**Background**

An integrator needs a wheeled security patrol robot that it can fit to one customer's site at a time: depots, plant yards and the halls between them. The robot drives set rounds and aims a zoom camera and a thermal camera at doors, gauges and people. The integrator adds its own small accessories and looks after the robot on site.

**Goals**

- Patrol at 3 km/h, cross 30 mm steps, climb and hold on 1 in 8 ramps, and turn round in a 1 m aisle.
- Run 5 hours at an average of 110 W.
- Look out from at least 700 mm above the ground with the view level, and tilt 40° up and down at 10°/s.
- Keep in view a person who walks round it at 1.5 m/s, 3 m away, any number of times. Repeat an aim within 0.2°.
- Sense obstacles across the front 180°, and stop before a downward edge.
- Halt all motion from one button, even if one contact fails.
- Give access to the fuses without removing the body, and offer spare fixing points.

**Constraints**

- Parked, with the cameras level and facing ahead: at most 800 long, 650 wide and 950 mm high. Mass at most 60 kg. 50 mm clear under the belly.
- Outdoor use at -10 to 40 °C, sealed to IP43. The dock stands indoors.
- 24 V supply. The site's dock has three contacts, at 185 (minus), 203 (sense) and 221 mm (plus) above the floor.
- 60 robots a year. Works cost about EUR 14,000, with first-year tooling under EUR 300 a robot.
- The maker is a small sheet-metal and machine shop. Its tumbler takes parts up to 300 mm, and its gear cutting stops at plain spur gears.

## Design

**Turning in a metre, over a 30 mm step**

Car steering loses at once. With a 340 mm wheelbase and 35° of lock at the inner wheel, the outer tyre draws a circle of about 2 m. Two driven wheels with castors turn on the spot, but a 100 mm castor needs a push of 2.3 times its load at a 30 mm step (√(50² − 20²)/20). So I drive four 260 mm tyres and steer by skidding. The tyre corners sweep 2 × √(300² + 284²) = 826 mm.

Skidding and the step set the torque. The pieces add up to about 51 kg against a budget of 45, so I size for 51, or 125 N a wheel. With a friction of 0.8, a turn on the spot takes 0.58 × 0.8 × 125 = 58 N at each tyre, or 7.5 N m. A 30 mm step takes 125 N × 83 mm = 10.4 N m, before the other axle helps. A 0.32 N m motor through 40:1 at 85% gives 10.9 N m, and 3,000 rpm gives 1.02 m/s.

**Four motors in a narrow tub**

Each motor, with its gear case, reaches 199 mm in from the tub's side. In line with the axles, opposite motors would need a tub 398 mm wide instead of 260, and the robot would grow from 568 to 706 mm, over the limit. A last spur stage of 22 and 44 teeth moves each motor 49.5 mm off its axle, leaning 60° from upright. Opposite motors then pass side by side with 29 mm between their bodies. The shop hobs these gears from C45.

Each axle is a cartridge that goes in from outside. Its housing is turned from 6061, with both bearing seats bored in one chucking. The bearings, 6005 and 6004, stand 67 mm apart, and the wheel's middle is 37 mm outboard. At the hub's keyway, 125 N of load and 100 N of side scrub bend the 16.5 mm that is left with 14.3 N m: 32 MPa. With 10.9 N m of torque it is 39, and times 2.5 for the keyway's notch 97, against about 250 that C45 bears in endless reversed bending. Spring brakes in the bought gearmotors are to hold the robot on a ramp without power.

**A tight belly that is quick to fold**

The tub's floor and end walls are one strip of 3 mm 5052, laser-cut and bent three times. A flat side is welded to each edge, so there are no corner reliefs to leak. Steel of the same thickness would add about 10 kg to the 5.5 kg chassis and pass 60 kg. The apron, welded on top, carries the frames and shell.

The battery rises through the floor on its own door and plugs in as it lifts. At 24 V and 28 Ah it holds 672 Wh, and five hours at 110 W use 82% of that. One 60 mm fan drives air along the computer's fins and another blows it out. At half a fan's free flow, 110 W warm the air by 18 K.

**A skin that carries nothing**

The body is about 670 mm long with many facets. An injection tool that size would swallow the tooling money, and printing it in pieces would leave joints in the rain. Rotomoulded HDPE, 4 mm thick and coloured through, needs a simple mould. It also moves about 0.6% over 40 K, so its 14 screws clamp shoulder washers in slots that point at the pan axis and allow 1% each way.

HDPE is too soft for a camera mast. A bent aluminium frame under the deck carries the pedestal on four spacers. A web welded across each end stops its legs from leaning sideways.

**Following a walker without winding up the cable**

A person at 1.5 m/s and 3 m away moves through 29°/s. A cable loop would have to unwind sooner or later, so power, Ethernet and the serial line pass a 12-way slip ring under the hollow pan shaft.

Both axes use a 60:1 worm. A planetary gearbox would need a brake on each axis. The worm's running efficiency is 0.42, under a half, so the load cannot drive it back. The throated bronze wheel is beyond the shop's gear cutting and is bought. Pan and tilt share the housing, lid, wheel and preloaded tapered bearings, which doubles the batch.

Pan has 0.2 × 60 × 0.42 = 5 N m at 35°/s. On a 1 in 8 ramp the head's offset asks for 0.8 N m, plus drag. Tilt must lift a 5.3 kg head with a lever of about 0.12 m: 6.2 N m, plus about 0.7 of drag. Its motor gives 0.42 × 2 × 0.95 × 60 × 0.29 = 13.9 N m at breakaway, at 12°/s. On the worm's own line this motor would end 96 mm from the pan axis, where the cover's skin is at 64. A 2:1 belt folds it back between the two gearboxes.

If someone leans on the head, a tolerance ring under each worm wheel slips at 16 to 24 N m. The tilt arms then land on bushes at the ends of two steel bars at 47°. Encoders read the output shafts, so a slip does not lose the aim.

**Keeping two cameras dry and in line**

The head is a sawn 6063 profile with screw ports; 60 robots use under 15 m a year. Both cameras stand on one milled seat. The hood, pedestal covers and lidar guard are printed in PA12, because 60 a year do not pay for moulds. The head's foam joints close on hard stops, from 3 to 2 mm. Rain that passes the lidar's opening lands on a sloping shelf and leaves by a hose.

**Seeing edges and stopping**

A bought laser scanner looks through a guard that leaves at least 208° open. Ultrasonic sensors add four views ahead and two behind. At each corner a drop sensor looks at its own tyre's track, about 340 mm ahead of the front contact and 317 behind the rear. Stopping from 1.02 m/s in 317 mm takes 1.6 m/s², before any delay.

The stop button has two contacts in separate circuits. Either one closes the wheel brakes and cuts the steppers, and the worms hold.

**Building and servicing it**

Weld and coat the tub, then lower in the motors and push in the axle cartridges. Electronics, frames, lidar and shell follow. The pedestal and head are built on the bench, wheels come next, and the battery goes in last with the robot on a stand.

A hatch on the rear slope opens on the main fuse, the four branch fuses and the pedestal's plug. Two of the four, of 2 A, guard the stop button's first channel and the pedestal; on their circuit boards they would lie under the shell and the pedestal's covers. Reaching the computer means lifting off pedestal and shell, the price of a sealed body; whether that suits the integrator's work on site has still to be asked. Two M5 threads on the skirts and four M3 on the neck are free for accessories.

**Check against the brief**

- Speed: met, 1.02 m/s. Step and ramp: the torque suffices, though on the step by only 5% without the other axle's push; with it, 10.4 / (1 + 100/130) = 5.9 N m a wheel is enough. The ramp takes 500 N × 0.124 × 0.13 m / 4 = 2.0 N m a wheel, or 0.05 N m at each motor's brake. Grip and brake hold to be tested.
- Aisle: met, 826 mm with the head facing ahead.
- Running time: met on paper, 6.1 h at 110 W from a full new pack. Not shown for a cold or aged one: with a fifth gone, 538 Wh are left of the 550 needed, so a bigger pack, or a replacement limit and a way to keep the pack warm, must be settled before release.
- View height: met, 770 mm. Tilt: met, 45° used, at 12°/s. Pan: met, 35°/s without end.
- Aim: the gear play is 0.05 mm at 30 mm radius, or 0.1°; the mast's flex is to be tested.
- Front view: missed. The scanner sees 208° at its own height, but below about 400 mm only the ultrasonic sensors look, straight ahead. Before release, more of them must look outward, until the low view spans 180° too. The bumper's corners face 55° outward, so a sensor there would have to see 35° to each side. Whether one can, about 200 mm above the floor and without taking the floor for an obstacle, has to be tried. Stopping at an edge: to be tested.
- Stop button: two independent channels; to be tested.
- Fuse access: met, the main fuse and all four branch fuses are under the rear hatch; the charge port's own, in the pack, comes out with it through the floor. Fixing points: met.
- Parked size: met, 712 × 568 × 851 mm. Mass: met at the estimated 51 kg, but over my own budget.
- Belly: met, 61 mm under the battery catches' screws.
- IP43 and temperature: to be tested. At 40 °C the half-flow figure puts the air at 58 °C, close to the computer's limit of 60. Sun on the shell is not in that sum and must be worked out; it may take bigger fans.
- 24 V supply and dock contacts: met, with a 24 V pack and strips at 185 (minus), 203 (sense) and 221 mm (plus).
- Cost: not costed; the parts need quotes, and the tools must stay under 60 × 300 = EUR 18,000. Shared gearboxes, bent sheet, printed covers and tooling for only the shell, hub discs and head profile serve it.

Some weaknesses remain. Tilted up, the head reaches about 980 mm; turned sideways and down, it swings 70 mm beyond the tyres, so the controller must level it before the robot comes within 150 mm of a wall. The stop bushes can nip skin in the last degrees of tilt, and must be guarded from fingers before the first robot ships. A guard that turns with the arms and closes on the neck would strike the bulges on the rear cover's sides, so a new place for the stops or the bulges has to be worked out first. The model still lacks these guards and the outward-looking ultrasonic sensors. The tolerance ring's slip torque needs its maker's confirmation. Sheets too long for the tumbler need their edges brushed by hand, and that labour is not costed.

design.py (build123d, millimetres) builds the pieces and their assembly, and ends with product, the parts list, where each made piece names the folder of its shop programs. Its other words: bodies: what moves as one, the first standing still; joins: how the copies of a body hold; joints: a tree, each at 0 in the pose drawn; stops: copies that meet at the end of a range; couples: gears, screws, belts and cables; rolls: how it runs on the floor; cables: drawn only; order: each copy with the way it comes from, and how far; show: about six seconds of the product at work; along: threaded on before the wire is fixed; in_place: wound, tied or threaded where it sits; yearly: how many are made in a year; spec: the ratings, loads, sizes and flows of such a product; drives: what moves each axis; tools: tool points with their payload. Part 1 of 5:

FILE: design.py
"""Skid-steered patrol robot with a pan-tilt camera head. X forward, Y left, Z up, from the ground midway between the wheels."""
import functools
import math

from build123d import *


# ---- Stock and standards
SHEET, BEND_R = 3.04, 4                      # 5052 sheet of the chassis and frames
THIN, THIN_R = 1.9, 2                        # 5052 sheet of the small brackets
PLATE = 4.76
BEND_OUT = SHEET + BEND_R
RELIEF, SEAM = 2, 0.4                        # at the corners of folded boxes
PITCH = {2.5: 0.45, 3: 0.5, 4: 0.7, 5: 0.8, 6: 1, 8: 1.25}
CLEAR = {2.5: 2.9, 3: 3.4, 4: 4.5, 5: 5.5, 6: 6.6, 8: 9}
CLINCH = {4: (5.4, 7.9, 2), 5: (6.4, 8.7, 2), 6: (8.7, 11, 4)}  # shank, body, height
FOAM, FOAM_GAP = 3, 2                        # a foam gasket, free and between its hard stops
LEAD_IN, RACE_EDGE = 0.5, 0.3
SLIP, TIGHT = 0.03, 0.01                     # off a spigot, and onto a bearing journal
PANEL_HOLE = 22.5                            # for 22 mm panel switches
BOARD, BOARD_LIFT, BOARD_EDGE = 1.6, 5, 4

# ---- Wheels
TYRE_D, TYRE_W, RIM_D, RIM_W = 260, 90, 150, 68
WHEELBASE, TRACK = 340, 476
AXLE_Z = TYRE_D / 2
TREAD_BLOCKS, TREAD_ROWS, TREAD_DEPTH, TREAD_GAP = 60, 6, 3.5, 2.8
WALL_RING_R, WALL_RING_D, WALL_GROOVE_R, WALL_RELIEF = 106, 3, 111, 1   # a ring on each sidewall, and the tread's gaps run down the shoulder
DISC_D, DISC_T, DISC_DOME, DISC_RIB = 152, 3, 2, 6
DISC_SLOTS, DISC_SLOT_W, DISC_SLOT_START = 10, 2, 11
DISC_WAVE = [(31, 0), (37, -7), (45, -9), (52, -11), (58, -17)]   # radius, angle
DISC_SCREW_R, DISC_RING_D, DISC_RING = 11.5, 36, (2.4, 0.6)   # the bead round the screws: width, height

# ---- Chassis
TOP_Z, SKIRT_Z, APRON_Y = 250, 157, 169
APRON_REAR, APRON_CORNER, BUMPER_X, BUMPER_Y, BUMPER_Z = -338, 277, 346, 120, 187
TUB_Y, TUB_Z, TUB_FRONT, TUB_CHAMFER = 130, 72, 256, 41
TUB_REAR = -275
TUB_TOP = TOP_Z - SHEET
HATCH_X, HATCH_Y = (-268, 232), 108
ARCH_R = 56                                  # clears the axle cartridges
LEDGE_Y = 118                                # line of the frames' screws
SENSOR_D, SENSOR_PITCH, SENSOR_Z = 18, 57, 221
REAR_SENSOR_Y, REAR_Z = 138, 203
# A drop sensor at each corner looks at the middle of its own tyre's track, 340 ahead of the front contact and 320 behind the rear one
DROP_Y, DROP_Z, DROP_ROLL, DROP_SPLAY = 108, (184, 125), (55, 44), 48   # front and rear where there are two
DROP_FOOT, DROP_LEG, DROP_FACE, DROP_AT, DROP_STUD = (26, 58), 20, (40, 32), 22, (-15, 23)
GROMMET_D, GROMMET_X, GROMMET_Y, CHARGE_Y = 20, (277, -294), (57, 86), -48   # passes the leads' plugs
LEAD_GROMMET_D = 8.5                         # tight on a charging lead
FLOOR_DRAIN_D, FLOOR_DRAIN_X = 8, (190, -250)
CORNER_SLOT, CORNER_SLOT_Z = (56, 8), 236    # kept off the bends
BUMPER_TAB_X, BUMPER_SCREW_X, BUMPER_SCREW_Z = 246, 260, (186, 224)
SKID_Y, SKID_TOP, SKID_LEG, SKID_SCREW_Y = 125, 162, 42, 55
SKIRT_SCREW_AT = (-68, 230)                  # blanks a thread for a lashing eye
FAN, FAN_T, FAN_HOLES, FAN_Z, FILTER_T = 60, 15, 50, 209, 8
AIR_DEPTH, AIR_RISER, AIR_HEADER, AIR_WALL, AIR_EAR = 25, 38, 24, 1.6, 2.5
DRIVER, DRIVER_HOLES, DRIVER_Z = (140, 80, 26), (130, 64), 145
PANEL_Y = 86                                 # isolator and speaker
SPEAKER_HOLES = 42
BLOCK, BLOCK_HOLES, BLOCK_SINK = (104, 66, 20), (92, 40), (8, 14.5)  # the charging block stands 4 beyond the isolator's key
BLOCK_ROOM, BLOCK_SEAT = (72, 50, 11.5), 4.5   # for the terminals, in its back, and the width of the gasket round it
STRIP, STRIP_PITCH, STRIP_HOLES = (76, 12, PLATE), 18, 60
LUG_T, LUG_REACH, LUG_LENGTH, LUG_WINDOW, LUG_WASHER = 0.8, 8, 11, 9.6, (4.3, 9, 0, 1)   # a bent ring terminal, and its DIN 6796 washer pressed flat
SWITCH_D, SWITCH_LENGTH, SWITCH_SHAFT = 32, 34, (6, 63)   # the isolator's body in the tub, and the square shaft from its key
BATTERY, BATTERY_PAD, CLAMP_W, CLAMP_FOOT = (160, 140, 156), 4, 60, 22
CLAMP_HOLES, CLAMP_REACH = (36, 166), (40, 67)
BATTERY_PLUG = (36, 16, 14)                  # mates as the pack is lifted in
BATTERY_PINS, BATTERY_MATE = [(-11, 5), (-4.5, 2.5), (0, 2.5), (4.5, 2.5), (11, 5)], 11   # place and diameter; the socket's depth
SQUEEZE = 0.7                                # of the battery pad's thickness
DOORWAY, DOORWAY_R, DOOR_RIM, DOOR_PITCH = (172, 192), 4, 22, 110   # guides the battery's tray through the floor
CATCH, CATCH_OUT, FLOAT_GAP = (22, 14), 7, 3.2   # the gap is a spacer's length that leaves a sheet free
DOOR_Z = TUB_Z - FOAM_GAP - SHEET

# ---- Wheel drive: z runs outward along the axle from the tub's side, x toward the pinion
MODULE, GEAR_TEETH, PINION_TEETH, BACKLASH = 1.5, 44, 22, 0.08
OFFSET = MODULE * (GEAR_TEETH + PINION_TEETH) / 2
LEAN = 60                                    # of the motor from upright
SPIGOT_D, SPIGOT, FLANGE_D, FLANGE_T, FLANGE_PCD, BARREL_D, BARREL = 72, 8, 102, 8, 92, 58, 88
INNER_BEARING, OUTER_BEARING = (20, 42, 12), (25, 47, 12)   # 6004, 6005
INNER_AT, OUTER_AT, SEAL_W = -2, 65, 7
OUTER_END = OUTER_AT + OUTER_BEARING[2]
COLLAR_D, HUB_AT, HUB_LENGTH, HUB_BORE = 30, 91, 40, 20
HUB_D, HUB_FLANGE_D, HUB_FLANGE_T, STUD_PCD, WEB_T = 40, 86, 8, 70, 4
WHEEL_AT = TRACK / 2 - TUB_Y
WEB_AT = WHEEL_AT - WEB_T / 2
CAP_AT, CAP_D, CAP_LENGTH, CAP_POCKET = HUB_AT + HUB_LENGTH, 34, 15.5, 9
DISC_AT = CAP_AT + CAP_LENGTH
GEAR_AT, GEAR_W, GEAR_BORE, GEAR_HUB_D, WASHER_T = -24, 14, 17, 26, 4
GEAR_KEY, GEAR_KEY_AT = (5, 5, 14, 3), -13   # DIN 6885 A: width, height, length, depth in the shaft
HUB_KEY, HUB_KEY_AT = (6, 6, 25, 3.5), 110
CASE_H, CASE_DEPTH, CASE_WAIST, CASE_LUG, CASE_EDGE, PINION_ROOM = 36, 27, 39, 53, 5, 39
CASE_SCREW_ANGLE, CASE_SCREW_THREAD = 45, (3, 8)
MOTOR_AT, CASE_THREAD, PILOT_DEPTH = -SHEET - CASE_H, (5, 11), 3
MOTOR_FRAME, MOTOR_FLANGE, MOTOR_PILOT, MOTOR_PCD, MOTOR_SHAFT, MOTOR_D, MOTOR_LENGTH = 60, 8, 50, 70, 14, 57, 160   # 60 mm gearbox face
PINION_AT, PINION_HUB, PINION_HUB_D, PINION_W = 5, 9, 26, 16   # from the gearbox face

# ---- Shell: the corners of its facets on the right side
SHELL_FOAM, SHELL_BUSH_NECK = 6, 5           # the shell floats on its gasket, which the bushes hold squeezed by a third
SHELL_Z, DECK_Z, SHELL_WALL, SHELL_EDGE = TUB_TOP + SHELL_BUSH_NECK + FOAM_GAP, 408, 4, 6
NOSE_TOP, NOSE_FOOT, HOOD_CORNER, HOOD_START = (335, -91, 327), (307, -111, SHELL_Z), (290, -119, 339), 15
SHOULDER_FRONT, SHOULDER_REAR, SIDE_FRONT = (266, -160, 316), (-91, -159, 372), (252, -165, SHELL_Z)
DECK_FRONT, DECK_REAR = (-74, -101, DECK_Z), (-240, -101, DECK_Z)
HAUNCH_FRONT, HAUNCH_REAR, HAUNCH_END = (-108, -189, 353), (-231, -189, 353), (-256, -155, 374)
HAUNCH_FOOT, HAUNCH_HEEL = (-104, -165, SHELL_Z), (-218, -165, SHELL_Z)
TAIL_TOP, TAIL_FOOT = (-331, 0, 317), (-337, 0, SHELL_Z)
SHELL_MOUTH = [(-311, -138, 10), (236, -138, 10), (246, -118, 10), (294, -88, 10), (294, -39, 5), (281, -39, 5), (281, -17, 5), (294, -17, 5)]
SHELL_SEAT = [(-329, -157, 6), (246, -157, 6), (259, -132, 6), (301, -107, 6)]
SHELL_SCREW_X, SHELL_SCREW_Y, RIVET_NUT_D = (-260, -110, 0, 110, 228), 148, 7
SHELL_END_SCREWS = [(-320, 50), (291, 28)]
# The shell slides along slots that point at the pan axis: 40 K move it 0.6 % against the apron, and they give 1 % each way
SHELL_BUSH_D, SHELL_BUSH_FLANGE, SHELL_CREEP = 7, (15, 2.5), 0.01
DECK_HOLE_D, SPACER_D, SPACER_HOLE_D = 140, 13, 15
TAIL_FITTING, ANTENNA_Y, ANTENNA_HOLE_D = 64.5, 62, 12.5   # down the rear slope
SERVICE_WAY, SERVICE_RIM, SERVICE_PITCH = (176, 76), 20, 120   # the hatch over the fuses and the pedestal's socket
NOSE_Z, NOSE_T, NOSE_GROOVES, NOSE_GROOVE, NOSE_FRAME = (265, 322), 5, 4, 3.5, 8
NOSE_WING = (281, -128, 265), (321, -101, 322)
NOSE_BOSS_D, NOSE_BOSS_PITCH = 8, 60

# ---- Lidar
LIDAR_X, LIDAR_Z, LIDAR_R, LIDAR_BACK, LIDAR_H = 176, 312, 54, 79, 158
LIDAR_WINDOW = (51, 88), (39, 135)           # radius and height at its foot and top
LIDAR_HOLES = (60, 56)
GUARD_R, GUARD_WALL, GUARD_BACK, GUARD_CAP_R, GUARD_CAP_BACK, GUARD_CAP_T, GUARD_H = 64, 4, 33, 66.5, 45, 5.5, 165
GUARD_SILL, GUARD_POST, GUARD_WINDOW_R = 77, 13, 16
GUARD_FEET, GUARD_FOOT_H = [(60, 42), (-24, 73)], 11
LIDAR_GAP = 1.5
KERB_H, KERB_W, KERB_BLEND = 7, 13, 8        # the bonnet rises round the lidar
SHELF_T, SHELF_RIM, SHELF_FOAM, SHELF_GAP, DRAIN = 3, 8, 6, 4, (10, 5)   # the guard's shelf under the bonnet
SHELF_EDGE = [(-87, -57, 4), (-56, -70, 10), (72, -70, 70)]              # inside its gasket
SPOUT_X, SPOUT_LEAN, SPOUT_LENGTH, SPOUT_BORE = 67, 35, 26, 6            # at the shelf's lowest point
HOSE_BORE, HOSE_D, HOSE_GRIP, HOSE_END_Z, HOSE_GROMMET_D = 8, 11, 14, 175, 16

# ---- Frames and electronics
FRAME_Y, FRAME_FOOT_Y, FRAME_Z, FRAME_LENGTH, FRAME_HOLES = 100, 134, 398, 128, 96
FRAME_SHOULDER, FRAME_ARCH = (122, 124), [(FRAME_Y - SHEET, 95), (70, 118)]   # outside and inside of the web at each end: y, height
BRACKET_X, BRACKET_LENGTH, BRACKET_HOLES = 175, 150, 90
BUFFER, BUFFER_X = 15, (-215, -15, 70)
TRAY_X, TRAY_Y = (-245, 88), 92
TRAY_Z = TOP_Z + BUFFER + SHEET
# centre on the tray, body, length over the lugs
COMPUTER = (-165, -36), (128, 104, 48), 152
ROUTER = (-190, 56), (80, 56, 26), 104
CONVERTER = (-88, 56), (66, 56, 30), 90
CONTACTORS = [((52, y), (44, 34, 44), 68) for y in (73, 37)]
RESISTOR = (-12, 34), (28, 18, 14), 52
INERTIAL = (-13, 74), (30, 26, 14), 54
BATTERY_SOCKET = (40, 12), (44, 24, 32), 68      # under the tray
PEDESTAL_SOCKET = (-268, 120), (36, 20, 18), 60  # on the apron
FUSE_BAY_X, FIN_DEPTH = -292, 9
FUSE = (-38, 0), (44, 22, 20), 68                # across the apron, under the service hatch
BUSBAR = (34, 0), (50, 30, 24), 74
CONTROL_AT, CONTROL_BOARD = (-17, -42), (130, 88)
# Each lead has a plug of its own on the board; these stand in two staggered rows at each end, from right to left
FRONT_LEADS = ("front right drop", "right lamp", "sonar 1", "sonar 2", "front fan", "sonar 3", "sonar 4", "left lamp", "front left drop")
REAR_LEADS = ("sonar 5", "rear right drop", "release", "stop", "rear fan", "rear left drop", "sonar 6")
CONTROL_PLUGS = {"supply": (38, 37), "contactor 2": (26.5, 37), "contactor 1": (14.5, 37), "left driver": (0, 37), "pedestal": (-18.5, 37), "computer": (-34.5, 37), "right driver": (28, -37),
                 **{name: (end * (47 + 11 * (k % 2)), pitch * (k - len(leads) // 2)) for end, pitch, leads in ((1, 7.5, FRONT_LEADS), (-1, 9, REAR_LEADS)) for k, name in enumerate(leads)}}

# ---- Pedestal: x forward from the pan axis, z from the ground
PAN_X, PAN_POSE, TILT_Z, TILT_POSE = -109, -12, 628, 12
TILT_RANGE = 47                              # each way from level, to the stops; the controller uses 45
BASE_D, BASE_Z, BASE_T, BASE_HOLES = 212, DECK_Z + FOAM_GAP, 7.94, (80, 160)
BASE_TOP = BASE_Z + BASE_T
COVER_Z, COVER_FRONT, COVER_REAR, COVER_Y, COVER_WALL, COVER_EDGE = 442, 100, -56, 65, 2.5, 3
LEDGE_Z, LEDGE_DROP, NECK_Y, CREST_R = 579, 9, 58, 60   # the crest is round about the tilt axis
CREST_Z = TILT_Z + CREST_R
BUMP_X, BUMP_Y, BUMP_Z, BAND_FRONT = (-64, -19), 69, (542, 610), 22
NECK_SCREW_X, NECK_SCREW_Z, NECK_BOSS = (20, 40), 602, (8, 6.5)
SKIRT_D, PANEL_HALF, PANEL_DEPTH, PANELS_Z = 92, 39, 1.5, ((448, 490), (513, 622))
COVER_SCREW_Y, COVER_SCREW_Z = 51, (506, 556)   # above the pan motor and the board's plugs
SEAM_FLANGE, SEAM_GROOVE, SEAM_TONGUE = (5.5, 5), 3, (2.4, 1.5)   # widths, and lengths along x
NECK_SEAL_D, NECK_SEAL_W, NECK_SEAL_Y = 26, 4, 53                 # lip seal 18 x 26 x 4
# Worm gearbox: z along its shaft toward the lid, x along the worm toward the motor
WORM_MODULE, WHEEL_TEETH, WORM_D, WORM_LENGTH, WORM_PLAY = 1, 60, 16, 24, 0.025
WORM_LEAD = math.pi * WORM_MODULE
WORM_ANGLE = math.degrees(math.atan(WORM_MODULE / WORM_D))
WORM_Y = (WORM_MODULE * WHEEL_TEETH + WORM_D) / 2
WORM_BEARING, WORM_NECK_D, WORM_SHOULDER = (10, 26, 8), 13, 21   # 6000
WORM_SPAN = WORM_SHOULDER + WORM_BEARING[2]
PLUG_D, PLUG_NOSE, PLUG_LENGTH, PLUG_TAP, PLUG_RECESS, PLUG_PINS = 27, 2.5, 10.5, 6, (22, 1), (16, 3, 4)   # M27 x 1; the spanner's pins: pitch, diameter, depth
COUPLING_D, COUPLING_HUB, COUPLING_DISC, COUPLING_TENON, COUPLING_AT = 15, 5.5, 5, (4, 2.2), WORM_SPAN + 0.3
ADAPTER, ADAPTER_T = 42, 7                   # the motor's flange
TAPER_BEARING, TAPER_AT, TAPER_LAND_D = (20, 42, 15), 16, 37  # 32004
TAPER_SEAT = TAPER_BEARING[1] - 0.04         # P7: the cups are pressed in
CONE_LAND_D = 25                             # the 32004's largest shoulder at the cone's small face, where its cage stands out
BOX_X, BOX_Y, BOX_LID, WHEEL_ROOM_D, WHEEL_ROOM = 36, (-36, 59), 17, 65, 13.5
BOX_END, BOX_THREAD, READER_THREAD, NILOS_T = TAPER_AT + TAPER_BEARING[2], (4, 9.5), (3, 7), 0.3
LID_T, LID_BOSS_D, LID_SCREWS = 6, 52, [(x, y) for x in (-28, 28) for y in (-28, 54.5)]
END_SCREWS = [(-28, -26), (-28, -3), (52, -26)]   # y, z
WHEEL_D, WHEEL_W, WHEEL_HUB_D, WHEEL_HUB = 63, 10, 30, 8
# Each wheel sits on a tolerance ring, which slips at 16 to 24 N m: 70 N on the nose, and under two thirds of what the teeth bear
CLUTCH_GROOVE, CLUTCH_WAVES, CLUTCH_STRIP, CLUTCH_SQUEEZE = (18, -1, 11), 18, 0.3, 0.1
WHEEL_SPACER_D, WHEEL_SPACER = CONE_LAND_D, TAPER_AT - WHEEL_W / 2 - 0.1   # short of the cone, so that the lock nut sets the preload
SHAFT_D, SHAFT_COLLAR_D, SHAFT_COLLAR, SHAFT_THREAD = TAPER_BEARING[0], 28, 51, (36, 47)
RING_T, NUT_T, READER_Y, READER_HOLES, BRIDGE_HOLES, BRIDGE_LIFT = 6, 9, 28, 18, 56, 18
STEPPER, STEPPER_HOLES, STEPPER_PILOT, STEPPER_SHAFT, STEPPER_REACH = 42.3, 31, 22, 5, 10   # NEMA 17
PAN_STEPPER_LENGTH, TILT_STEPPER_LENGTH, SHAFT_FLAT = 38, 48, 2
# The tilt motor lies between the gearboxes and drives its worm by a toothed belt behind the rear plate
BELT_PITCH, BELT_TEETH, BELT_W, BELT_BACK, BELT_CORD, PULLEY_TEETH = 3, 59, 6, 1.2, 0.38, (16, 32)   # 3GT
BELT_AT, BELT_LEAN, BELT_TAKE_UP, TILT_STEPPER_REACH = 48, 30, 3, 16
PULLEY_W, PULLEY_FLANGE, PULLEY_HUB, PULLEY_HUB_D, PULLEY_BORE = 7, 1, 5, 18, 8
PAN_WORM_Z, PAN_BORE, PAN_FLANGE_D, PAN_FLANGE_T, PAN_PILOT_D, PAN_PCD = 468, 11, 54, 7, 22, 42
SLIP_RING_PCD, ROTOR_D, TUBE_D, TUBE_BORE, TUBE_TOP = 35, 7.8, 9.525, 7.925, 521
TILT_BORE, TILT_END_D, TILT_NECK_D, TILT_SLOT = 9.5, 15, 18, (6.5, 36, 50)
SLOT_LINER = (0.6, 8.5)                      # wall and depth
STOP_BAR, STOP_BAR_Y, STOP_BAR_PITCH, STOP_THREAD = 11.112, 50.5, 26, (5, 10)   # across each tie plate
STOP_D, STOP_LENGTH = 10, 12                 # a bush on each end of each bar; both arms land on them, so the shaft bears no more than the slip torque
STOP_X = BOX_X + PLATE + STOP_BAR / 2
PLATE_Y, PLATE_Z, PLATE_STEP, PLATE_TOP_Y, PLATE_NOTCH = 59, (446, 663.5), 568, 33, (42, 514, 548)
PAN_BOARD, PAN_BOARD_Z = (80, 62), 533
PAN_PLUGS = {"slip ring": (40, 8.5), "tilt motor": (40, -12), "head": (-40, 7), "pan encoder": (-40, -12), "tilt encoder": (22, 31), "pan motor": (0, -31)}   # mouths on the board's edge

# ---- Head: x forward and z up from the tilt axis
ARM_Y, ARM_T, ARM_R, ARM_HEEL, FOOT_W, FOOT_Y, FOOT_T, FOOT_HOLES = 60, 12, 18, 22, 44, 90, 6, (30, 79)
ARM_KEY, ARM_SLIT, ARM_SCREW_AT, ARM_SCREW_SINK = (5, 3, 10, 1.9), 2.4, (-8, -14.5), 9   # keyed, and clamped across a slit
CABLE_Y, CABLE_HOLE_D, DUCT_W, DUCT_WALL, DUCT_SCREWS = 81, 13, 18, 2, (26, 24)
HEAD_SOCKET_D, HEAD_PLUG_LENGTH, HEAD_SEAL_W = 8, 30, 7
HEAD_Z, HEAD_FLOOR_Y, HEAD_Y, HEAD_WAIST, HEAD_TOP, HEAD_CROWN, HEAD_WALL = 65, 96, 109, 128, 196, 12, 3
HEAD_X = (-102, 142)
NIP_GAP, NIP_ANGLE, NIP_WALL, NIP_HOLES = 2.5, 42, 2.4, (60, 80)   # the guard's lips stand square to the crest, and leave 25 free beyond them
RIB, RIB_THREAD = (10, 14), (4, 9.5)         # under the roof, for the sunshield's blind threads
PORTS, PORT_D = [(88, 100), (50, 181)], 8    # y, z
HOOD_X, HOOD_TOP, HOOD_FRONT, HOOD_CHIN, HOOD_WALL, HOOD_FLANGE = HEAD_X[1] + FOAM_GAP, (210, 215), (222, 231), 7, 3.5, 4
HOOD_RIB_Z, HOOD_RIB_R, HOOD_RIB = (80, 102), 12, 1.8   # two beads along each of the hood's cheeks
FACE_X, FACE_LEDGE, FACE_SCREWS, FACE_PAD_D = 220, 9, [(83, 77), (22, 198)], 7
WINDOW_Y, WINDOW_Z, CAMERA_WINDOW, THERMAL_WINDOW = 38.5, 142, 50, 44
GLASS_T, GLASS_RIM, BEZEL_RIM, BEZEL_T, BEZEL_POCKET, BEZEL_THREAD = 3, 2, 9, 6, 4.2, (2.5, 3.2)
LAMP_Y, LAMP_Z, LAMP_D, LAMP_THREAD = 79, 178, 35, 20
SLED_T, SLED_X, SLED_Y, SLED_LIFT, SLED_SCREW_X, SLED_SCREW_Y = 6.35, (-92, 178), 66, 5, (-70, 116), 52
SLED_TOP = HEAD_Z + HEAD_WALL + SLED_LIFT + SLED_T
SEAT_X, SEAT, SEAT_ROOF, SEAT_HOLES, CAMERA_AXIS, CAMERA_HOLES = 150, (52, 130), 5, (36, 120), 30, (24, 18)
SEAT_H, SEAT_THREAD = WINDOW_Z - CAMERA_AXIS - SLED_TOP, (4, 11)
SERVER = (-40, 0), (70, 84, 26), 94
HEATER = (62, 0), (40, 60, 40), 64
SHIELD_T, SHIELD_Y, SHIELD_Z, SHIELD_RISE, SHIELD_X = 1.52, 112, 207, 3, (-116, 261, 275)
SHIELD_FLAT, SHIELD_ROLL, SHIELD_ROLL_R, SHIELD_R = 16, 12, 370, 14
SHIELD_NOTCH, SHIELD_HEM_Z = (150, -43), 126
SHIELD_SCREW_X, SHIELD_SPACER = (-60, -30, 90, 120), (204, 28)


# ---- Sketches and features that the pieces share
def polar(r, angle):
    return r * math.cos(math.radians(angle)), r * math.sin(math.radians(angle))


def grid(length, width):
    return [(x * length / 2, y * width / 2) for x in (-1, 1) for y in (-1, 1)]


def circle_of(pcd, count, start=0):
    return [polar(pcd / 2, start + 360 * k / count) for k in range(count)]


def both_sides(half, axis=1):
    """A whole outline from one half of it."""
    other = [tuple(-v if i == axis else v for i, v in enumerate(p)) for p in half[::-1] if abs(p[axis]) > 1e-6]
    return list(half) + other


def outline(plane, corners):
    """A face on the plane through corners (u, v) or (u, v, radius)."""
    spots, edges, ends = [Vector(*c[:2]) for c in corners], [], []
    for k, corner in enumerate(corners):
        here, radius = spots[k], corner[2] if len(corner) > 2 else 0
        a, b = (spots[k - 1] - here).normalized(), (spots[(k + 1) % len(spots)] - here).normalized()
        half = math.acos(max(-1, min(1, a.dot(b)))) / 2
        reach = radius / math.tan(half) if radius else 0
        ends.append((here + a * reach, here + b * reach))
        if radius:
            edges.append(Edge.make_three_point_arc(ends[k][0], here + (a + b).normalized() * (radius / math.sin(half) - radius), ends[k][1]))
    edges += [Edge.make_line(ends[k - 1][1], ends[k][0]) for k in range(len(ends)) if (ends[k - 1][1] - ends[k][0]).length > 1e-6]
    face = Face(Wire(edges))
    return plane * (face if face.normal_at().Z > 0 else -face)


def beside(corners, gap, closed=True):
    """The corners of a line that runs gap to the left of the given one; radii grow and shrink with it."""
    spots, out = [Vector(*c[:2]) for c in corners], []
    for k, corner in enumerate(corners):
        before = spots[k] - spots[k - 1] if k or closed else spots[1] - spots[0]
        after = spots[(k + 1) % len(spots)] - spots[k] if k < len(spots) - 1 or closed else before
        a, b = before.normalized(), after.normalized()
        spot = spots[k] + Vector(-a.Y - b.Y, a.X + b.X) * (gap / (1 + a.dot(b)))
        radius = corner[2] if len(corner) > 2 else 0
        out.append((spot.X, spot.Y, max(radius - math.copysign(gap, gap * a.cross(b).Z), 1) if radius else 0))
    return out


def folded(plane, corners, thickness=SHEET):
    """The section of a bent sheet; the metal lies to the left of the corners' line."""
    return outline(plane, list(corners) + beside(corners, thickness, closed=False)[::-1])


def stepped(start, steps, edge=LEAD_IN, bore=False):
    """(radius, z) along steps (diameter, end), with a chamfer on each outside corner."""
    line, way = [], 1 if bore else -1
    for k, (d, end) in enumerate(steps):
        r = d / 2
        first, last = (not 0 <= j < len(steps) or (steps[j][0] - d) * way > 2 * edge for j in (k - 1, k + 1))
        line += [(r + way * edge, start), (r, start + edge)] if first else [(r, start)]
        line += [(r, end - edge), (r + way * edge, end)] if last else [(r, end)]
        start = end
    return line


def grooved(line, grooves):
    """The line with grooves (diameter, from, to) in its straight runs."""
    for d, a, b in grooves:
        k = max(k for k, (_, z) in enumerate(line) if z <= a)
        r = line[k][0]
        line = line[:k + 1] + [(r, a), (d / 2, a), (d / 2, b), (r, b)] + line[k + 1:]
    return line


def half_section(outside, inside=None):
    """The face to revolve about Z between two lines (radius, z)."""
    return outline(Plane.XZ, list(outside) + list(inside or [(0, outside[0][1]), (0, outside[-1][1])])[::-1])


def involute(module, teeth, backlash, shift=0):
    """A gear's outline: 20 degree teeth, the first one on +X, cut with the hob drawn back by shift."""
    pitch, angle = module * teeth / 2, math.radians(20)
    base, root, tip = pitch * math.cos(angle), pitch + shift - 1.25 * module, pitch + shift + module
    unwound = lambda r: math.tan(math.acos(base / r)) - math.acos(base / r)
    half = lambda r: math.degrees((math.pi * module / 2 + 2 * shift * math.tan(angle) - backlash) / (2 * pitch) + unwound(pitch) - unwound(max(r, base)))
    low, edges = max(base, root), []
    flank = (low, (low + tip) / 2, tip)
    for k in range(teeth):
        mid = 360 * k / teeth
        for side in (-1, 1):
            edges.append(Edge.make_three_point_arc(*(polar(r, mid + side * half(r)) for r in flank)))
            if low > root:
                edges.append(Edge.make_line(polar(root, mid + side * half(low)), polar(low, mid + side * half(low))))
        edges.append(Edge.make_three_point_arc(*(polar(tip, mid + s * half(tip)) for s in (-1, 0, 1))))
        edges.append(Edge.make_three_point_arc(*(polar(root, mid + a) for a in (half(low), 180 / teeth, 360 / teeth - half(low)))))
    face = Face(Wire(edges))
    return face if face.normal_at().Z > 0 else -face


class Rod(BasePartObject):
    """A cylinder along z."""
    def __init__(self, d, start, end, mode=Mode.ADD):
        super().__init__(Solid.make_cylinder(d / 2, abs(end - start), Plane.XY.offset(min(start, end))), mode=mode)


class Block(BasePartObject):
    """A box between limits; a single number is a half width."""
    def __init__(self, x, y, z, mode=Mode.ADD):
        spans = [sorted(v) if isinstance(v, tuple) else (-v, v) for v in (x, y, z)]
        super().__init__(Solid.make_box(*(b - a for a, b in spans), Plane([a for a, _ in spans])), mode=mode)


class Bore(Rod):
    """A hole that goes down from its place."""
    def __init__(self, d, depth):
        super().__init__(d, -depth, 0, Mode.SUBTRACT)


class Tapped(BasePartObject):
    """A blind metric thread, with its core hole three pitches deeper."""
    def __init__(self, d, depth):
        core, floor = (d - PITCH[d]) / 2, -depth - 3 * PITCH[d]
        super().__init__(Solid.revolve(half_section([(core, floor), (core, -depth), (d / 2, -depth), (d / 2, 0)]), 360, Axis.Z), mode=Mode.SUBTRACT)


class Sunk(BasePartObject):
    """A clearance hole with the countersink of ISO 10642."""
    def __init__(self, d, depth):
        r, head = CLEAR[d] / 2, 1.12 * d
        super().__init__(Solid.revolve(half_section([(r, -depth), (r, r - head), (head, 0)]), 360, Axis.Z), mode=Mode.SUBTRACT)


def facing(point, way, x_way=None):
    """A place whose z points the given way."""
    return Plane(origin=point, z_dir=way, x_dir=x_way).location


def on(place, spots, z=0):
    return [place * Pos(x, y, z) for x, y in spots]


def key_section(key, shaft_d, z):
    """A round-ended key, or its seat, on the +X side of a shaft."""
    width, _, length, depth = key
    return outline(Plane.YZ.offset(shaft_d / 2 - depth), [(y * width / 2, z + k * length / 2, width / 2) for y, k in ((-1, -1), (1, -1), (1, 1), (-1, 1))])


def keyway_top(key, shaft_d):
    return shaft_d / 2 + key[1] - key[3] + 0.3


def facet(a, b, c):
    return Plane(a, z_dir=(Vector(b) - Vector(a)).cross(Vector(c) - Vector(a)))


def outward(plane, inside):
    return plane if (Vector(inside) - plane.origin).dot(plane.z_dir) < 0 else -plane


def cut_by_facets(facets, inside, inset):
    """The convex body round the point inside, behind these planes and their mirror images."""
    with BuildPart() as body:
        with Locations(inside):
            Box(1400, 600, 400)
        for plane in (outward(f, inside) for f in facets):
            (x, y, z), (a, b, c) = plane.origin, plane.z_dir
            for side in (1, -1) if abs(b) > 1e-6 else (1,):
                split(bisect_by=Plane((x, side * y, z), z_dir=(a, side * b, c)).offset(-inset), keep=Keep.BOTTOM)
    return body.part


# ---- Places
HERE, FLIP = Location(), Rot(180, 0, 0)
UP, DOWN, AHEAD, BACK = (0, 0, 1), (0, 0, -1), (1, 0, 0), (-1, 0, 0)
SIDES, BOTH_WAYS = (1, -1), [HERE, Rot(0, 0, 180)]
WHEELS = ("front left", "front right", "rear left", "rear right")
DRIVES = [facing((x * WHEELBASE / 2, s * TUB_Y, AXLE_Z), (0, s, 0), (s * math.sin(math.radians(LEAN)), 0, math.cos(math.radians(LEAN)))) for x in SIDES for s in SIDES]
FLANGE_HOLES, MOTOR_HOLES, STUD_HOLES = circle_of(FLANGE_PCD, 6, 30), circle_of(MOTOR_PCD, 4), circle_of(STUD_PCD, 4, 45)
CASE_SCREWS = [polar(FLANGE_PCD / 2, s * CASE_SCREW_ANGLE) for s in SIDES]   # hold the case and its motor while the axle is out
MOTOR = Pos(OFFSET, 0, MOTOR_AT)
MOTOR_OUTPUT = MOTOR * Rot(0, 0, 180 / PINION_TEETH)
FANS = [facing((TUB_FRONT - SHEET, 0, FAN_Z), BACK, (0, 1, 0)), facing((TUB_REAR + SHEET, 0, FAN_Z), AHEAD, (0, 1, 0))]
DRIVERS = [facing((0, s * (TUB_Y - SHEET), DRIVER_Z), (0, -s, 0), (s, 0, 0)) for s in SIDES]
SKID_SLOPE = facing((TUB_FRONT, 0, TUB_Z + TUB_CHAMFER), (1, 0, -1), (0, 1, 0))
SKID_SCREWS = [p for s in SIDES for p in (facing((TUB_FRONT, s * SKID_SCREW_Y, SKID_TOP - 10), AHEAD), SKID_SLOPE * Pos(s * SKID_SCREW_Y, 12 - SKID_LEG))]
WING_START, WING_END = Vector(APRON_CORNER + 4, APRON_Y - SHEET), Vector(BUMPER_X, BUMPER_Y)
WINGS = [facing(((WING_START.X + WING_END.X) / 2, s * (WING_START.Y + WING_END.Y) / 2, CORNER_SLOT_Z), (WING_START.Y - WING_END.Y, s * (WING_END.X - WING_START.X), 0), (WING_END.X - WING_START.X, s * (WING_END.Y - WING_START.Y), 0)) for s in SIDES]
BUMPER_SCREWS = [facing((BUMPER_SCREW_X, s * APRON_Y, z), (0, s, 0)) for s in SIDES for z in BUMPER_SCREW_Z]
SKIRT_SCREWS = [facing((SKIRT_SCREW_AT[0], s * APRON_Y, SKIRT_SCREW_AT[1]), (0, s, 0)) for s in SIDES]
FRONT_SENSORS = [facing((BUMPER_X, k * SENSOR_PITCH, SENSOR_Z), AHEAD, UP) for k in (-1.5, -0.5, 0.5, 1.5)]
REAR_PANEL = facing((APRON_REAR, 0, REAR_Z), BACK, (0, -1, 0))
REAR_SENSORS = on(REAR_PANEL, [(s * REAR_SENSOR_Y, 0) for s in SIDES])
DROP_MOUNTS = [facing((x, s * DROP_Y, z), (end, 0, 0), (0, *polar(s, -s * roll))) for end, x, z, roll in zip(SIDES, (TUB_FRONT, TUB_REAR), DROP_Z, DROP_ROLL) for s in SIDES]
DROP_AIM = Pos(0, 0, DROP_LEG) * Rot(0, DROP_SPLAY, 0) * Pos(-DROP_AT, 0)
DROP_SENSORS, DROP_STUDS = [mount * DROP_AIM for mount in DROP_MOUNTS], both_sides([DROP_STUD])
SENSORS = FRONT_SENSORS + REAR_SENSORS
ISOLATOR_KEY, SPEAKER = REAR_PANEL * Pos(PANEL_Y, 0), REAR_PANEL * Pos(-PANEL_Y, 0)
ISOLATOR = facing((TUB_REAR + SHEET, -PANEL_Y, REAR_Z), AHEAD, (0, 1, 0))
STRIP_ROWS = [(0, k * STRIP_PITCH) for k in (-1, 0, 1)]
STRIP_SCREWS = [(s * STRIP_HOLES / 2, y) for _, y in STRIP_ROWS for s in SIDES]
STRIP_LEADS = on(REAR_PANEL * Pos(LUG_REACH, 0), STRIP_ROWS)
GROMMETS = [Pos(x, s * y, TOP_Z) for x, y in zip(GROMMET_X, GROMMET_Y) for s in SIDES]
HOSE_GROMMET, FLOOR_DRAINS = Pos(GROMMET_X[0], 0, TOP_Z), [Pos(x, 0, TUB_Z + SHEET) for x in FLOOR_DRAIN_X]
CHARGE_GROMMET = facing((TUB_REAR, CHARGE_Y, REAR_Z), BACK)
SHELL_SCREWS = both_sides([(x, SHELL_SCREW_Y) for x in SHELL_SCREW_X] + SHELL_END_SCREWS)
FRAME_SCREWS = [(at + x, y) for at, pitch in ((PAN_X, FRAME_HOLES), (BRACKET_X, BRACKET_HOLES)) for x, y in grid(pitch, 2 * LEDGE_Y)]
BUFFERS = [(x, s * LEDGE_Y) for x in BUFFER_X for s in SIDES]
TRAY_UNITS = (COMPUTER, ROUTER, CONVERTER, INERTIAL, RESISTOR, *CONTACTORS)
FUSE_BAY = Pos(FUSE_BAY_X, 0, TOP_Z) * Rot(0, 0, 90)
BATTERY_Z = DOOR_Z + SHEET + THIN
DOOR_SCREWS = grid(DOORWAY[0] + DOOR_RIM, DOOR_PITCH) + grid(DOOR_PITCH, DOORWAY[1] + DOOR_RIM)
CATCH_PIVOTS = [(s * (DOORWAY[0] / 2 + DOOR_RIM + CATCH_OUT), 0) for s in SIDES]
GUARD_SCREWS = [(x, s * y) for x, y in GUARD_FEET for s in SIDES]
TAIL = outward(facet(DECK_REAR, (DECK_REAR[0], 0, DECK_Z), TAIL_TOP), (0, 0, SHELL_Z))
TAIL_PANEL = facing((DECK_REAR[0], 0, DECK_Z), TAIL.z_dir, (0, -1, 0)) * Pos(0, -TAIL_FITTING)
SERVICE = TAIL_PANEL * Pos(0, 0, FOAM_GAP + THIN)
SERVICE_SCREWS = grid(SERVICE_PITCH, SERVICE_WAY[1] + SERVICE_RIM) + [(s * (SERVICE_WAY[0] + SERVICE_RIM) / 2, 0) for s in SIDES]
ANTENNA, RELEASE = on(SERVICE, [(-ANTENNA_Y, 0), (ANTENNA_Y, 0)])
NOSE = outward(facet(NOSE_TOP, NOSE_FOOT, (NOSE_TOP[0], 0, NOSE_TOP[2])), (0, 0, SHELL_Z))
NOSE_MID = NOSE.intersect(Axis((0, 0, sum(NOSE_Z) / 2), AHEAD))
NOSE_BOSSES = on(facing(NOSE_MID, -NOSE.z_dir, (0, 1, 0)), [(k * NOSE_BOSS_PITCH, 0) for k in (-1, 0, 1)])
LIDAR = Pos(LIDAR_X, 0, LIDAR_Z)
BASE = Pos(PAN_X, 0, BASE_Z)
PAN = Pos(PAN_X, 0, 0) * Rot(0, 0, PAN_POSE)
HEAD = PAN * Pos(0, 0, TILT_Z) * Rot(0, TILT_POSE, 0)
PAN_BOX, TILT_BOX = facing((0, 0, PAN_WORM_Z), DOWN, AHEAD), facing((0, 0, TILT_Z), (0, -1, 0), BACK)
GEARBOXES = [PAN * PAN_BOX, PAN * TILT_BOX]
SHAFTS = [Pos(PAN_X, 0, 0) * PAN_BOX, HEAD * facing((0, 0, 0), (0, -1, 0), UP)]
WORM = facing((0, WORM_Y, 0), AHEAD, (0, -1, 0))
STEPPER_FACE = WORM * Pos(0, 0, BOX_X + PLATE + ADAPTER_T) * Rot(0, 180, 0)
PULLEY_R = [teeth * BELT_PITCH / math.tau for teeth in PULLEY_TEETH]
BELT_RUN = (BELT_TEETH - sum(PULLEY_TEETH) / 2) * BELT_PITCH / 2
BELT_CENTRES = (BELT_RUN + math.sqrt(BELT_RUN ** 2 - 2 * (PULLEY_R[1] - PULLEY_R[0]) ** 2)) / 2
TILT_STEPPER_FACE = WORM * Pos(*polar(BELT_CENTRES, 180 + BELT_LEAN), BOX_X)
STOP_Z = TILT_Z + (STOP_X * math.cos(math.radians(TILT_RANGE)) - ARM_R - STOP_D / 2) / math.sin(math.radians(TILT_RANGE))
STOP_BARS = [turn * facing((STOP_X, 0, STOP_Z), AHEAD, (0, 1, 0)) for turn in BOTH_WAYS]
STOP_BAR_HOLES = on(FLIP, [(k * STOP_BAR_PITCH, 0) for k in (-1, 0, 1)], STOP_BAR / 2)
STOP_BAR_ENDS = [facing((s * STOP_BAR_Y, 0, 0), (s, 0, 0)) for s in SIDES]
STOPS = [bar * end for bar in STOP_BARS for end in STOP_BAR_ENDS]
NECK_SCREWS = [facing((x, s * NECK_Y, NECK_SCREW_Z), (0, s, 0)) for s in SIDES for x in NECK_SCREW_X]
PAN_BOARD_AT = facing((BOX_X + PLATE + BOARD_LIFT, 0, PAN_BOARD_Z), AHEAD, (0, 1, 0))
COVER_SCREWS = [(s * COVER_SCREW_Y, z) for z in COVER_SCREW_Z for s in SIDES]
FOOT_SCREWS = [(s * FOOT_HOLES[0] / 2, FOOT_HOLES[1]) for s in SIDES]
DUCT_HOLES = [facing((s * DUCT_SCREWS[0] / 2, ARM_Y + ARM_T, DUCT_SCREWS[1]), (0, 1, 0)) for s in SIDES]
PORT_HOLES = [(s * y, z) for y, z in PORTS for s in SIDES]
FACE_HOLES = [(s * y, z) for y, z in FACE_SCREWS for s in SIDES]
FACE = Plane.YZ.offset(FACE_X).location
WINDOWS = [(FACE * Pos(WINDOW_Y, WINDOW_Z), CAMERA_WINDOW), (FACE * Pos(-WINDOW_Y, WINDOW_Z), THERMAL_WINDOW)]
LAMPS = on(FACE, [(s * LAMP_Y, LAMP_Z) for s in SIDES])
CAMERAS = [Pos(SEAT_X, s * WINDOW_Y, SLED_TOP + SEAT_H) for s in SIDES]
SHIELD = Pos(0, 0, SHIELD_Z) * Rot(0, -SHIELD_RISE, 0)
ROOF_HOLES = [p * Pos(0, 0, (HEAD_TOP - p.position.Z) / math.cos(math.radians(SHIELD_RISE))) for p in on(SHIELD, [(x, 0) for x in SHIELD_SCREW_X])]


def lug_holes(unit):
    (x, y), _, over = unit
    return [(x + s * (over / 2 - 6), y) for s in SIDES]


def board_holes(size):
    return grid(size[0] - 2 * BOARD_EDGE, size[1] - 2 * BOARD_EDGE)


def bezel_holes(window):
    return circle_of(window + 2 * GLASS_RIM + 7, 3, 90)


APRON_LUGS = on(FUSE_BAY, lug_holes(FUSE) + lug_holes(BUSBAR)) + on(HERE, lug_holes(PEDESTAL_SOCKET), TOP_Z)


# ---- Chassis
TUB_SECTION = [(TUB_REAR, TUB_TOP), (TUB_REAR, TUB_Z, BEND_OUT), (TUB_FRONT - TUB_CHAMFER, TUB_Z, BEND_OUT), (TUB_FRONT, TUB_Z + TUB_CHAMFER, BEND_OUT), (TUB_FRONT, TUB_TOP)]


def make_tub():
    """Floor and end walls, folded from one strip; a side plate is welded to each edge, so no corner needs a relief."""
    with BuildPart() as tub:
        extrude(folded(Plane.XZ, TUB_SECTION), TUB_Y - SHEET, both=True)
        with Locations(*FANS):
            for k, half in enumerate((15, 23, 26, 26, 23, 15)):
                with Locations((0, (k - 2.5) * 8.5)):
                    Block(half, 2.5, (-SHEET, 0), Mode.SUBTRACT)
            with Locations(*grid(FAN_HOLES, FAN_HOLES)):
                Bore(CLEAR[4], SHEET)
        with Locations(*SKID_SCREWS):
            Bore(CLINCH[4][0], SHEET)
        with Locations(*(p for mount in DROP_MOUNTS for p in on(mount, DROP_STUDS))):  # for flush studs
            Bore(4, SHEET)
        with BuildSketch(Plane.XY.offset(TUB_Z)):
            RectangleRounded(*DOORWAY, DOORWAY_R)
            with Locations(*DOOR_SCREWS, *CATCH_PIVOTS):
                Circle(RIVET_NUT_D / 2)
        extrude(amount=SHEET, mode=Mode.SUBTRACT)
        with Locations(CHARGE_GROMMET):
            Bore(GROMMET_D, SHEET)
        with Locations(ISOLATOR):
            Bore(PANEL_HOLE, SHEET)
        with Locations(*FLOOR_DRAINS):
            Bore(FLOOR_DRAIN_D, SHEET)
    return tub.part


def tub_side(k):
    """k is 0 on the left and 1 on the right."""
    with BuildPart() as side:
        extrude(outline(Plane.XZ.offset(-SIDES[k] * TUB_Y), TUB_SECTION), SIDES[k] * SHEET)
        with Locations(*DRIVES[k::2]):
            Bore(SPIGOT_D + 0.4, SHEET)
            with Locations(*FLANGE_HOLES):
                Bore(CLEAR[5], SHEET)
            with Locations(*CASE_SCREWS):
                Sunk(3, SHEET)
        with Locations(*on(DRIVERS[k], grid(*DRIVER_HOLES))):  # for flush studs
            Bore(4, SHEET)
    return side.part


def make_left_side():
    return tub_side(0)


def make_right_side():
    return tub_side(1)

def make_apron():
    """The chassis' top with its skirts, welded on the tub."""
    flat_y, start = APRON_Y - BEND_OUT - RELIEF, APRON_REAR + BEND_OUT + RELIEF
    slope = (WING_END.X - WING_START.X) / (WING_START.Y - WING_END.Y)
    with BuildPart() as apron:
        extrude(folded(Plane.YZ.offset(start), [(APRON_Y, SKIRT_Z), (APRON_Y, TOP_Z, BEND_OUT), (-APRON_Y, TOP_Z, BEND_OUT), (-APRON_Y, SKIRT_Z)]), APRON_CORNER - start)
        extrude(folded(Plane.XZ, [(0, TOP_Z), (APRON_REAR, TOP_Z, BEND_OUT), (APRON_REAR, SKIRT_Z)]), flat_y, both=True)
        extrude(outline(Plane.XY.offset(TUB_TOP), both_sides([(0, -flat_y), (BUMPER_X - (flat_y - BUMPER_Y) * slope, -flat_y), (BUMPER_X, -BUMPER_Y, BEND_OUT)])), SHEET)
        skirt = (SKIRT_Z, TOP_Z - BEND_OUT - RELIEF)
        Block((APRON_REAR, APRON_REAR + SHEET), APRON_Y - SHEET - SEAM, skirt)
        for s in SIDES:
            Block((APRON_REAR, 0), (s * APRON_Y, s * (APRON_Y - SHEET)), skirt)
        extrude(outline(Plane.XY.offset(TUB_TOP), both_sides([(HATCH_X[0], -HATCH_Y, 12), (HATCH_X[1], -HATCH_Y, 12)])), SHEET, mode=Mode.SUBTRACT)
        with Locations(*DRIVES):
            Rod(2 * ARCH_R, 0, APRON_Y, Mode.SUBTRACT)
        with Locations(*BUMPER_SCREWS):
            Bore(CLEAR[5], SHEET)
        with BuildSketch(Plane.XY.offset(TUB_TOP)):
            for x, y in SHELL_SCREWS:
                with Locations((x, y)):
                    SlotCenterToCenter(2 * SHELL_CREEP * math.hypot(y, x - PAN_X), SHELL_BUSH_D + 0.4, rotation=math.degrees(math.atan2(y, x - PAN_X)))
        extrude(amount=SHEET, mode=Mode.SUBTRACT)
        with Locations(*on(HERE, FRAME_SCREWS, TOP_Z), *SKIRT_SCREWS):
            Bore(CLINCH[5][0], SHEET)
        with Locations(*on(HERE, BUFFERS, TOP_Z), *on(REAR_PANEL, grid(*BLOCK_HOLES)), *APRON_LUGS):
            Bore(CLINCH[4][0], SHEET)
        with Locations(*REAR_SENSORS):
            Bore(SENSOR_D + 0.5, SHEET)
        with Locations(*GROMMETS):
            Bore(GROMMET_D, SHEET)
        with Locations(HOSE_GROMMET):
            Bore(HOSE_GROMMET_D, SHEET)
        with Locations(ISOLATOR_KEY):
            Bore(PANEL_HOLE, SHEET)
        with Locations(*STRIP_LEADS):
            Bore(LEAD_GROMMET_D, SHEET)
        with Locations(SPEAKER):
            with Locations((0, 0), *circle_of(18, 6), *circle_of(34, 12)):
                Bore(5, SHEET)
            with Locations(*grid(SPEAKER_HOLES, SPEAKER_HOLES)):
                Bore(CLEAR[3], SHEET)
    return apron.part


def make_bumper():
    top, half = TUB_TOP - SEAM, (WING_END - WING_START).length / 2
    turn = math.atan2(WING_START.Y - WING_END.Y, WING_END.X - WING_START.X)
    first, last = BEND_OUT * math.tan(turn / 2) - half, half - BEND_OUT * math.tan(math.pi / 4 - turn / 2)
    with BuildPart() as bumper:
        plan = both_sides([(BUMPER_TAB_X, -WING_START.Y), (WING_START.X, -WING_START.Y, BEND_OUT), (BUMPER_X, -BUMPER_Y, BEND_OUT)])
        extrude(folded(Plane.XY.offset(SKIRT_Z), plan), top - SKIRT_Z)
        Block((BUMPER_TAB_X, APRON_CORNER + SEAM), APRON_Y, (TOP_Z - BEND_OUT - 1, top), Mode.SUBTRACT)
        Block((BUMPER_X - SHEET, BUMPER_X), BUMPER_Y - BEND_OUT / 2, (SKIRT_Z, BUMPER_Z), Mode.SUBTRACT)
        for s, wing in zip(SIDES, WINGS):
            low, high = s * (CORNER_SLOT_Z - SKIRT_Z), s * (CORNER_SLOT_Z - BUMPER_Z)
            extrude(outline(Plane(wing), [(first, low), (last, high), (last + 20, high), (last + 20, low)]), 20, both=True, mode=Mode.SUBTRACT)
        with Locations(*WINGS):
            Block(CORNER_SLOT[0] / 2, CORNER_SLOT[1] / 2, (-SHEET, 0), Mode.SUBTRACT)
        with Locations(*FRONT_SENSORS):
            Bore(SENSOR_D + 0.5, SHEET)
        with Locations(*BUMPER_SCREWS):
            Bore(CLINCH[5][0], 2 * SHEET)
    return bumper.part


def make_skid_plate():
    knee, leg = TUB_Z + TUB_CHAMFER, SKID_LEG * math.sin(math.radians(45))
    with BuildPart() as plate:
        extrude(folded(Plane.XZ, [(TUB_FRONT, SKID_TOP), (TUB_FRONT, knee, BEND_OUT), (TUB_FRONT - leg, knee - leg)], THIN), SKID_Y, both=True)
        with Locations(*SKID_SCREWS):
            Rod(CLEAR[4], 0, THIN, Mode.SUBTRACT)
    return plate.part


def make_drop_bracket():
    out, (run, rise) = THIN_R + THIN, polar(DROP_FACE[0], 180 - DROP_SPLAY)
    with BuildPart() as bracket:
        extrude(folded(Plane.XZ, [(-DROP_FOOT[0], 0), (0, 0, out), (0, DROP_LEG, out), (run, DROP_LEG + rise)], THIN), DROP_FACE[1] / 2, both=True)
        extrude(outline(Plane.XY, both_sides([(-DROP_FOOT[0], -DROP_FOOT[1] / 2, 4), (-out - 2 * RELIEF, -DROP_FOOT[1] / 2, 4)])), THIN)
        with Locations(DROP_AIM):
            Bore(SENSOR_D + 0.5, THIN)
        with Locations(*on(HERE, DROP_STUDS, THIN)):
            Bore(CLEAR[4], THIN)
    return bracket.part


def make_air_duct():
    """Leads the rear fan's air up and along the computer's fins; x runs across the robot, y up from the fan's axis."""
    (_, middle), (_, width, height), _ = COMPUTER
    fins, far, half = TRAY_Z + height - FAN_Z, middle - width / 2 + 4, AIR_RISER / 2
    top = fins + 4
    way = [(-half, 0), (half, 0), (half, top, 12), (far, top, 4), (far, top - AIR_HEADER, 4), (-half, top - AIR_HEADER, 6)]
    with BuildPart() as duct:
        Rod(FAN, 0, AIR_DEPTH)
        extrude(outline(Plane.XY, way), AIR_DEPTH)
        extrude(outline(Plane.XY, both_sides([(FAN / 2, FAN / 4), (FAN / 2, FAN / 2, 4)], 0)), AIR_EAR)
        Rod(FAN - 2 * AIR_WALL, 0, AIR_DEPTH - AIR_WALL, Mode.SUBTRACT)
        extrude(outline(Plane.XY.offset(AIR_WALL), beside(way, AIR_WALL)), AIR_DEPTH - 2 * AIR_WALL, mode=Mode.SUBTRACT)
        with Locations((middle, fins)):
            Block(width / 2 - 8, (-FIN_DEPTH - 1, 1), (AIR_DEPTH - AIR_WALL, AIR_DEPTH), Mode.SUBTRACT)
        with Locations(*on(HERE, grid(FAN_HOLES, FAN_HOLES)[1::2], AIR_EAR)):
            Bore(CLEAR[4], AIR_EAR)
    return duct.part


def block_room(rim):
    x, y = BLOCK_ROOM[0] / 2 + rim, BLOCK_ROOM[1] / 2 + rim
    return outline(Plane.XY, both_sides([(-x, -y, 4.5 + rim), (x, -y, 4.5 + rim)]))


def make_block_gasket():  # with the skirt, it shuts the terminals' room
    with BuildPart() as gasket:
        extrude(block_room(BLOCK_SEAT), FOAM)
        extrude(block_room(0), FOAM, mode=Mode.SUBTRACT)
    return gasket.part


def make_charging_block():
    length, width, height = BLOCK
    with BuildPart() as block:
        with BuildSketch():
            RectangleRounded(length, width, 5)
        extrude(amount=height)
        with BuildSketch(Plane.XY.offset(height)):
            with Locations(*STRIP_ROWS):
                RectangleRounded(STRIP[0] + 0.4, STRIP[1] + 0.4, 3.7)
        extrude(amount=-STRIP[2], mode=Mode.SUBTRACT)
        extrude(block_room(0), BLOCK_ROOM[2], mode=Mode.SUBTRACT)
        extrude(block_room(BLOCK_SEAT), FOAM_GAP, mode=Mode.SUBTRACT)
        with BuildSketch():  # each lead's terminal lies on the bare back of its strip
            with Locations(*((LUG_REACH / 2, y) for _, y in STRIP_ROWS)):
                SlotCenterToCenter(LUG_REACH, LUG_WINDOW)
        extrude(amount=height, mode=Mode.SUBTRACT)
        with Locations(*on(HERE, STRIP_SCREWS + grid(*BLOCK_HOLES), height)):
            Bore(CLEAR[4], height)
        with Locations(*on(HERE, grid(*BLOCK_HOLES), height)):
            Bore(*BLOCK_SINK)
    return block.part


def make_charging_strip():
    with BuildPart() as strip:
        with BuildSketch():
            RectangleRounded(*STRIP[:2], 3.5)
        extrude(amount=STRIP[2])
        with Locations(*((k * STRIP_HOLES / 2, 0, STRIP[2]) for k in (-1, 0, 1))):
            Bore(4, STRIP[2])
    return strip.part


def make_battery_door():  # carries the battery
    with BuildPart() as door:
        with BuildSketch():
            RectangleRounded(*(size + 2 * DOOR_RIM for size in DOORWAY), DOOR_RIM)
        extrude(amount=SHEET)
        with Locations(*on(HERE, DOOR_SCREWS, SHEET)):
            Bore(CLEAR[5], SHEET)
        with Locations(*on(HERE, grid(*CLAMP_HOLES), SHEET)):  # for flush studs
            Bore(5, SHEET)
    return door.part


def make_door_gasket():
    with BuildPart() as gasket:
        with BuildSketch():
            RectangleRounded(*(size + 2 * DOOR_RIM for size in DOORWAY), DOOR_RIM)
            RectangleRounded(*DOORWAY, DOORWAY_R, mode=Mode.SUBTRACT)
            with Locations(*DOOR_SCREWS):
                Circle(5.5, mode=Mode.SUBTRACT)
        extrude(amount=FOAM)
    return gasket.part


def make_door_catch():  # carries the door and the pack while their screws are out; slackened, it swings aside
    with BuildPart() as catch:
        with BuildSketch():
            with Locations((-CATCH[0] / 2, 0)):
                SlotCenterToCenter(*CATCH)
            Circle(CLEAR[5] / 2, mode=Mode.SUBTRACT)
        extrude(amount=SHEET)
    return catch.part


def make_battery_tray():
    x, out = BATTERY[0] / 2 + THIN_R + THIN, THIN_R + THIN
    with BuildPart() as tray:
        extrude(folded(Plane.XZ, [(-x, 20), (-x, 0, out), (x, 0, out), (x, 20)], THIN), BATTERY[1] / 2 + THIN + CLAMP_FOOT, both=True)
        with Locations(*on(HERE, grid(*CLAMP_HOLES), THIN)):
            Bore(CLEAR[5], THIN)
    return tray.part


def hat(half, foot, height, thickness, radius):
    """The section of a bridge with feet turned outward."""
    out = radius + thickness
    return folded(Plane.YZ, both_sides([(foot, thickness), (half, thickness, radius), (half, height, out)], 0), thickness)


def make_battery_clamp():
    side, top = BATTERY[1] / 2 + THIN + 0.5, BATTERY[2] + SQUEEZE * BATTERY_PAD + THIN
    with BuildPart() as clamp:
        section = [(side + CLAMP_FOOT - 0.5, THIN), (side, THIN, THIN_R), (side, top, THIN_R + THIN), (CLAMP_REACH[0], top)]
        extrude(folded(Plane.YZ, section, THIN), CLAMP_W / 2, both=True)
        with Locations(*on(HERE, grid(*CLAMP_HOLES)[1::2], THIN)):
            Bore(CLEAR[5], THIN)
    return clamp.part


def make_battery_pad():
    with BuildPart() as pad:
        with BuildSketch():
            RectangleRounded(CLAMP_W, CLAMP_REACH[1] - CLAMP_REACH[0], 4)
        extrude(amount=BATTERY_PAD)
    return pad.part


def make_electronics_tray():
    notch_x, notch_y = TUB_REAR + SHEET + FAN_T + AIR_DEPTH + 2.5, AIR_RISER / 2 + 2   # round the air duct
    with BuildPart() as tray:
        edge = [(notch_x, -notch_y, 2), (TRAY_X[0], -notch_y, 2), (TRAY_X[0], -TRAY_Y, 5)]
        for x in BUFFER_X:
            edge += [(x - 10, -TRAY_Y, 3), (x - 10, -LEDGE_Y - 9, 5), (x + 10, -LEDGE_Y - 9, 5), (x + 10, -TRAY_Y, 3)]
        extrude(outline(Plane.XY, both_sides(edge + [(TRAY_X[1], -TRAY_Y, 4)])), SHEET)
        with BuildSketch():
            with Locations(CONTROL_AT):
                RectangleRounded(CONTROL_BOARD[0] - 30, CONTROL_BOARD[1] - 30, 6)
        extrude(amount=SHEET, mode=Mode.SUBTRACT)
        with Locations(*on(HERE, BUFFERS, SHEET)):
            Bore(CLEAR[4], SHEET)
        with Locations(*(p for unit in (*TRAY_UNITS, BATTERY_SOCKET) for p in on(HERE, lug_holes(unit), SHEET))):
            Bore(CLINCH[4][0], SHEET)
        with Locations(*on(Pos(*CONTROL_AT), board_holes(CONTROL_BOARD), SHEET)):
            Bore(3, SHEET)
    return tray.part


def make_deck_frame():  # carries the pedestal, so that the shell bears no load
    height = FRAME_Z - TOP_Z
    with BuildPart() as frame:
        extrude(hat(FRAME_Y, FRAME_FOOT_Y, height, SHEET, BEND_R), FRAME_LENGTH / 2, both=True)
        for s in SIDES:
            extrude(outline(Plane.XZ, [(s * 12, 26, 6), (s * 46, 26, 6), (s * 46, height - 26, 6)]), FRAME_Y, both=True, mode=Mode.SUBTRACT)
        extrude(outline(Plane.XZ, [(0, 36, 6), (28, height - 26, 6), (-28, height - 26, 6)]), FRAME_Y, both=True, mode=Mode.SUBTRACT)
        with Locations((0, 0, height)):
            Bore(60, SHEET)
            with Locations(*grid(*BASE_HOLES)):
                Bore(CLINCH[6][0], SHEET)
        with Locations(*on(HERE, grid(FRAME_HOLES, 2 * LEDGE_Y), SHEET)):
            Bore(CLEAR[5], SHEET)
    return frame.part
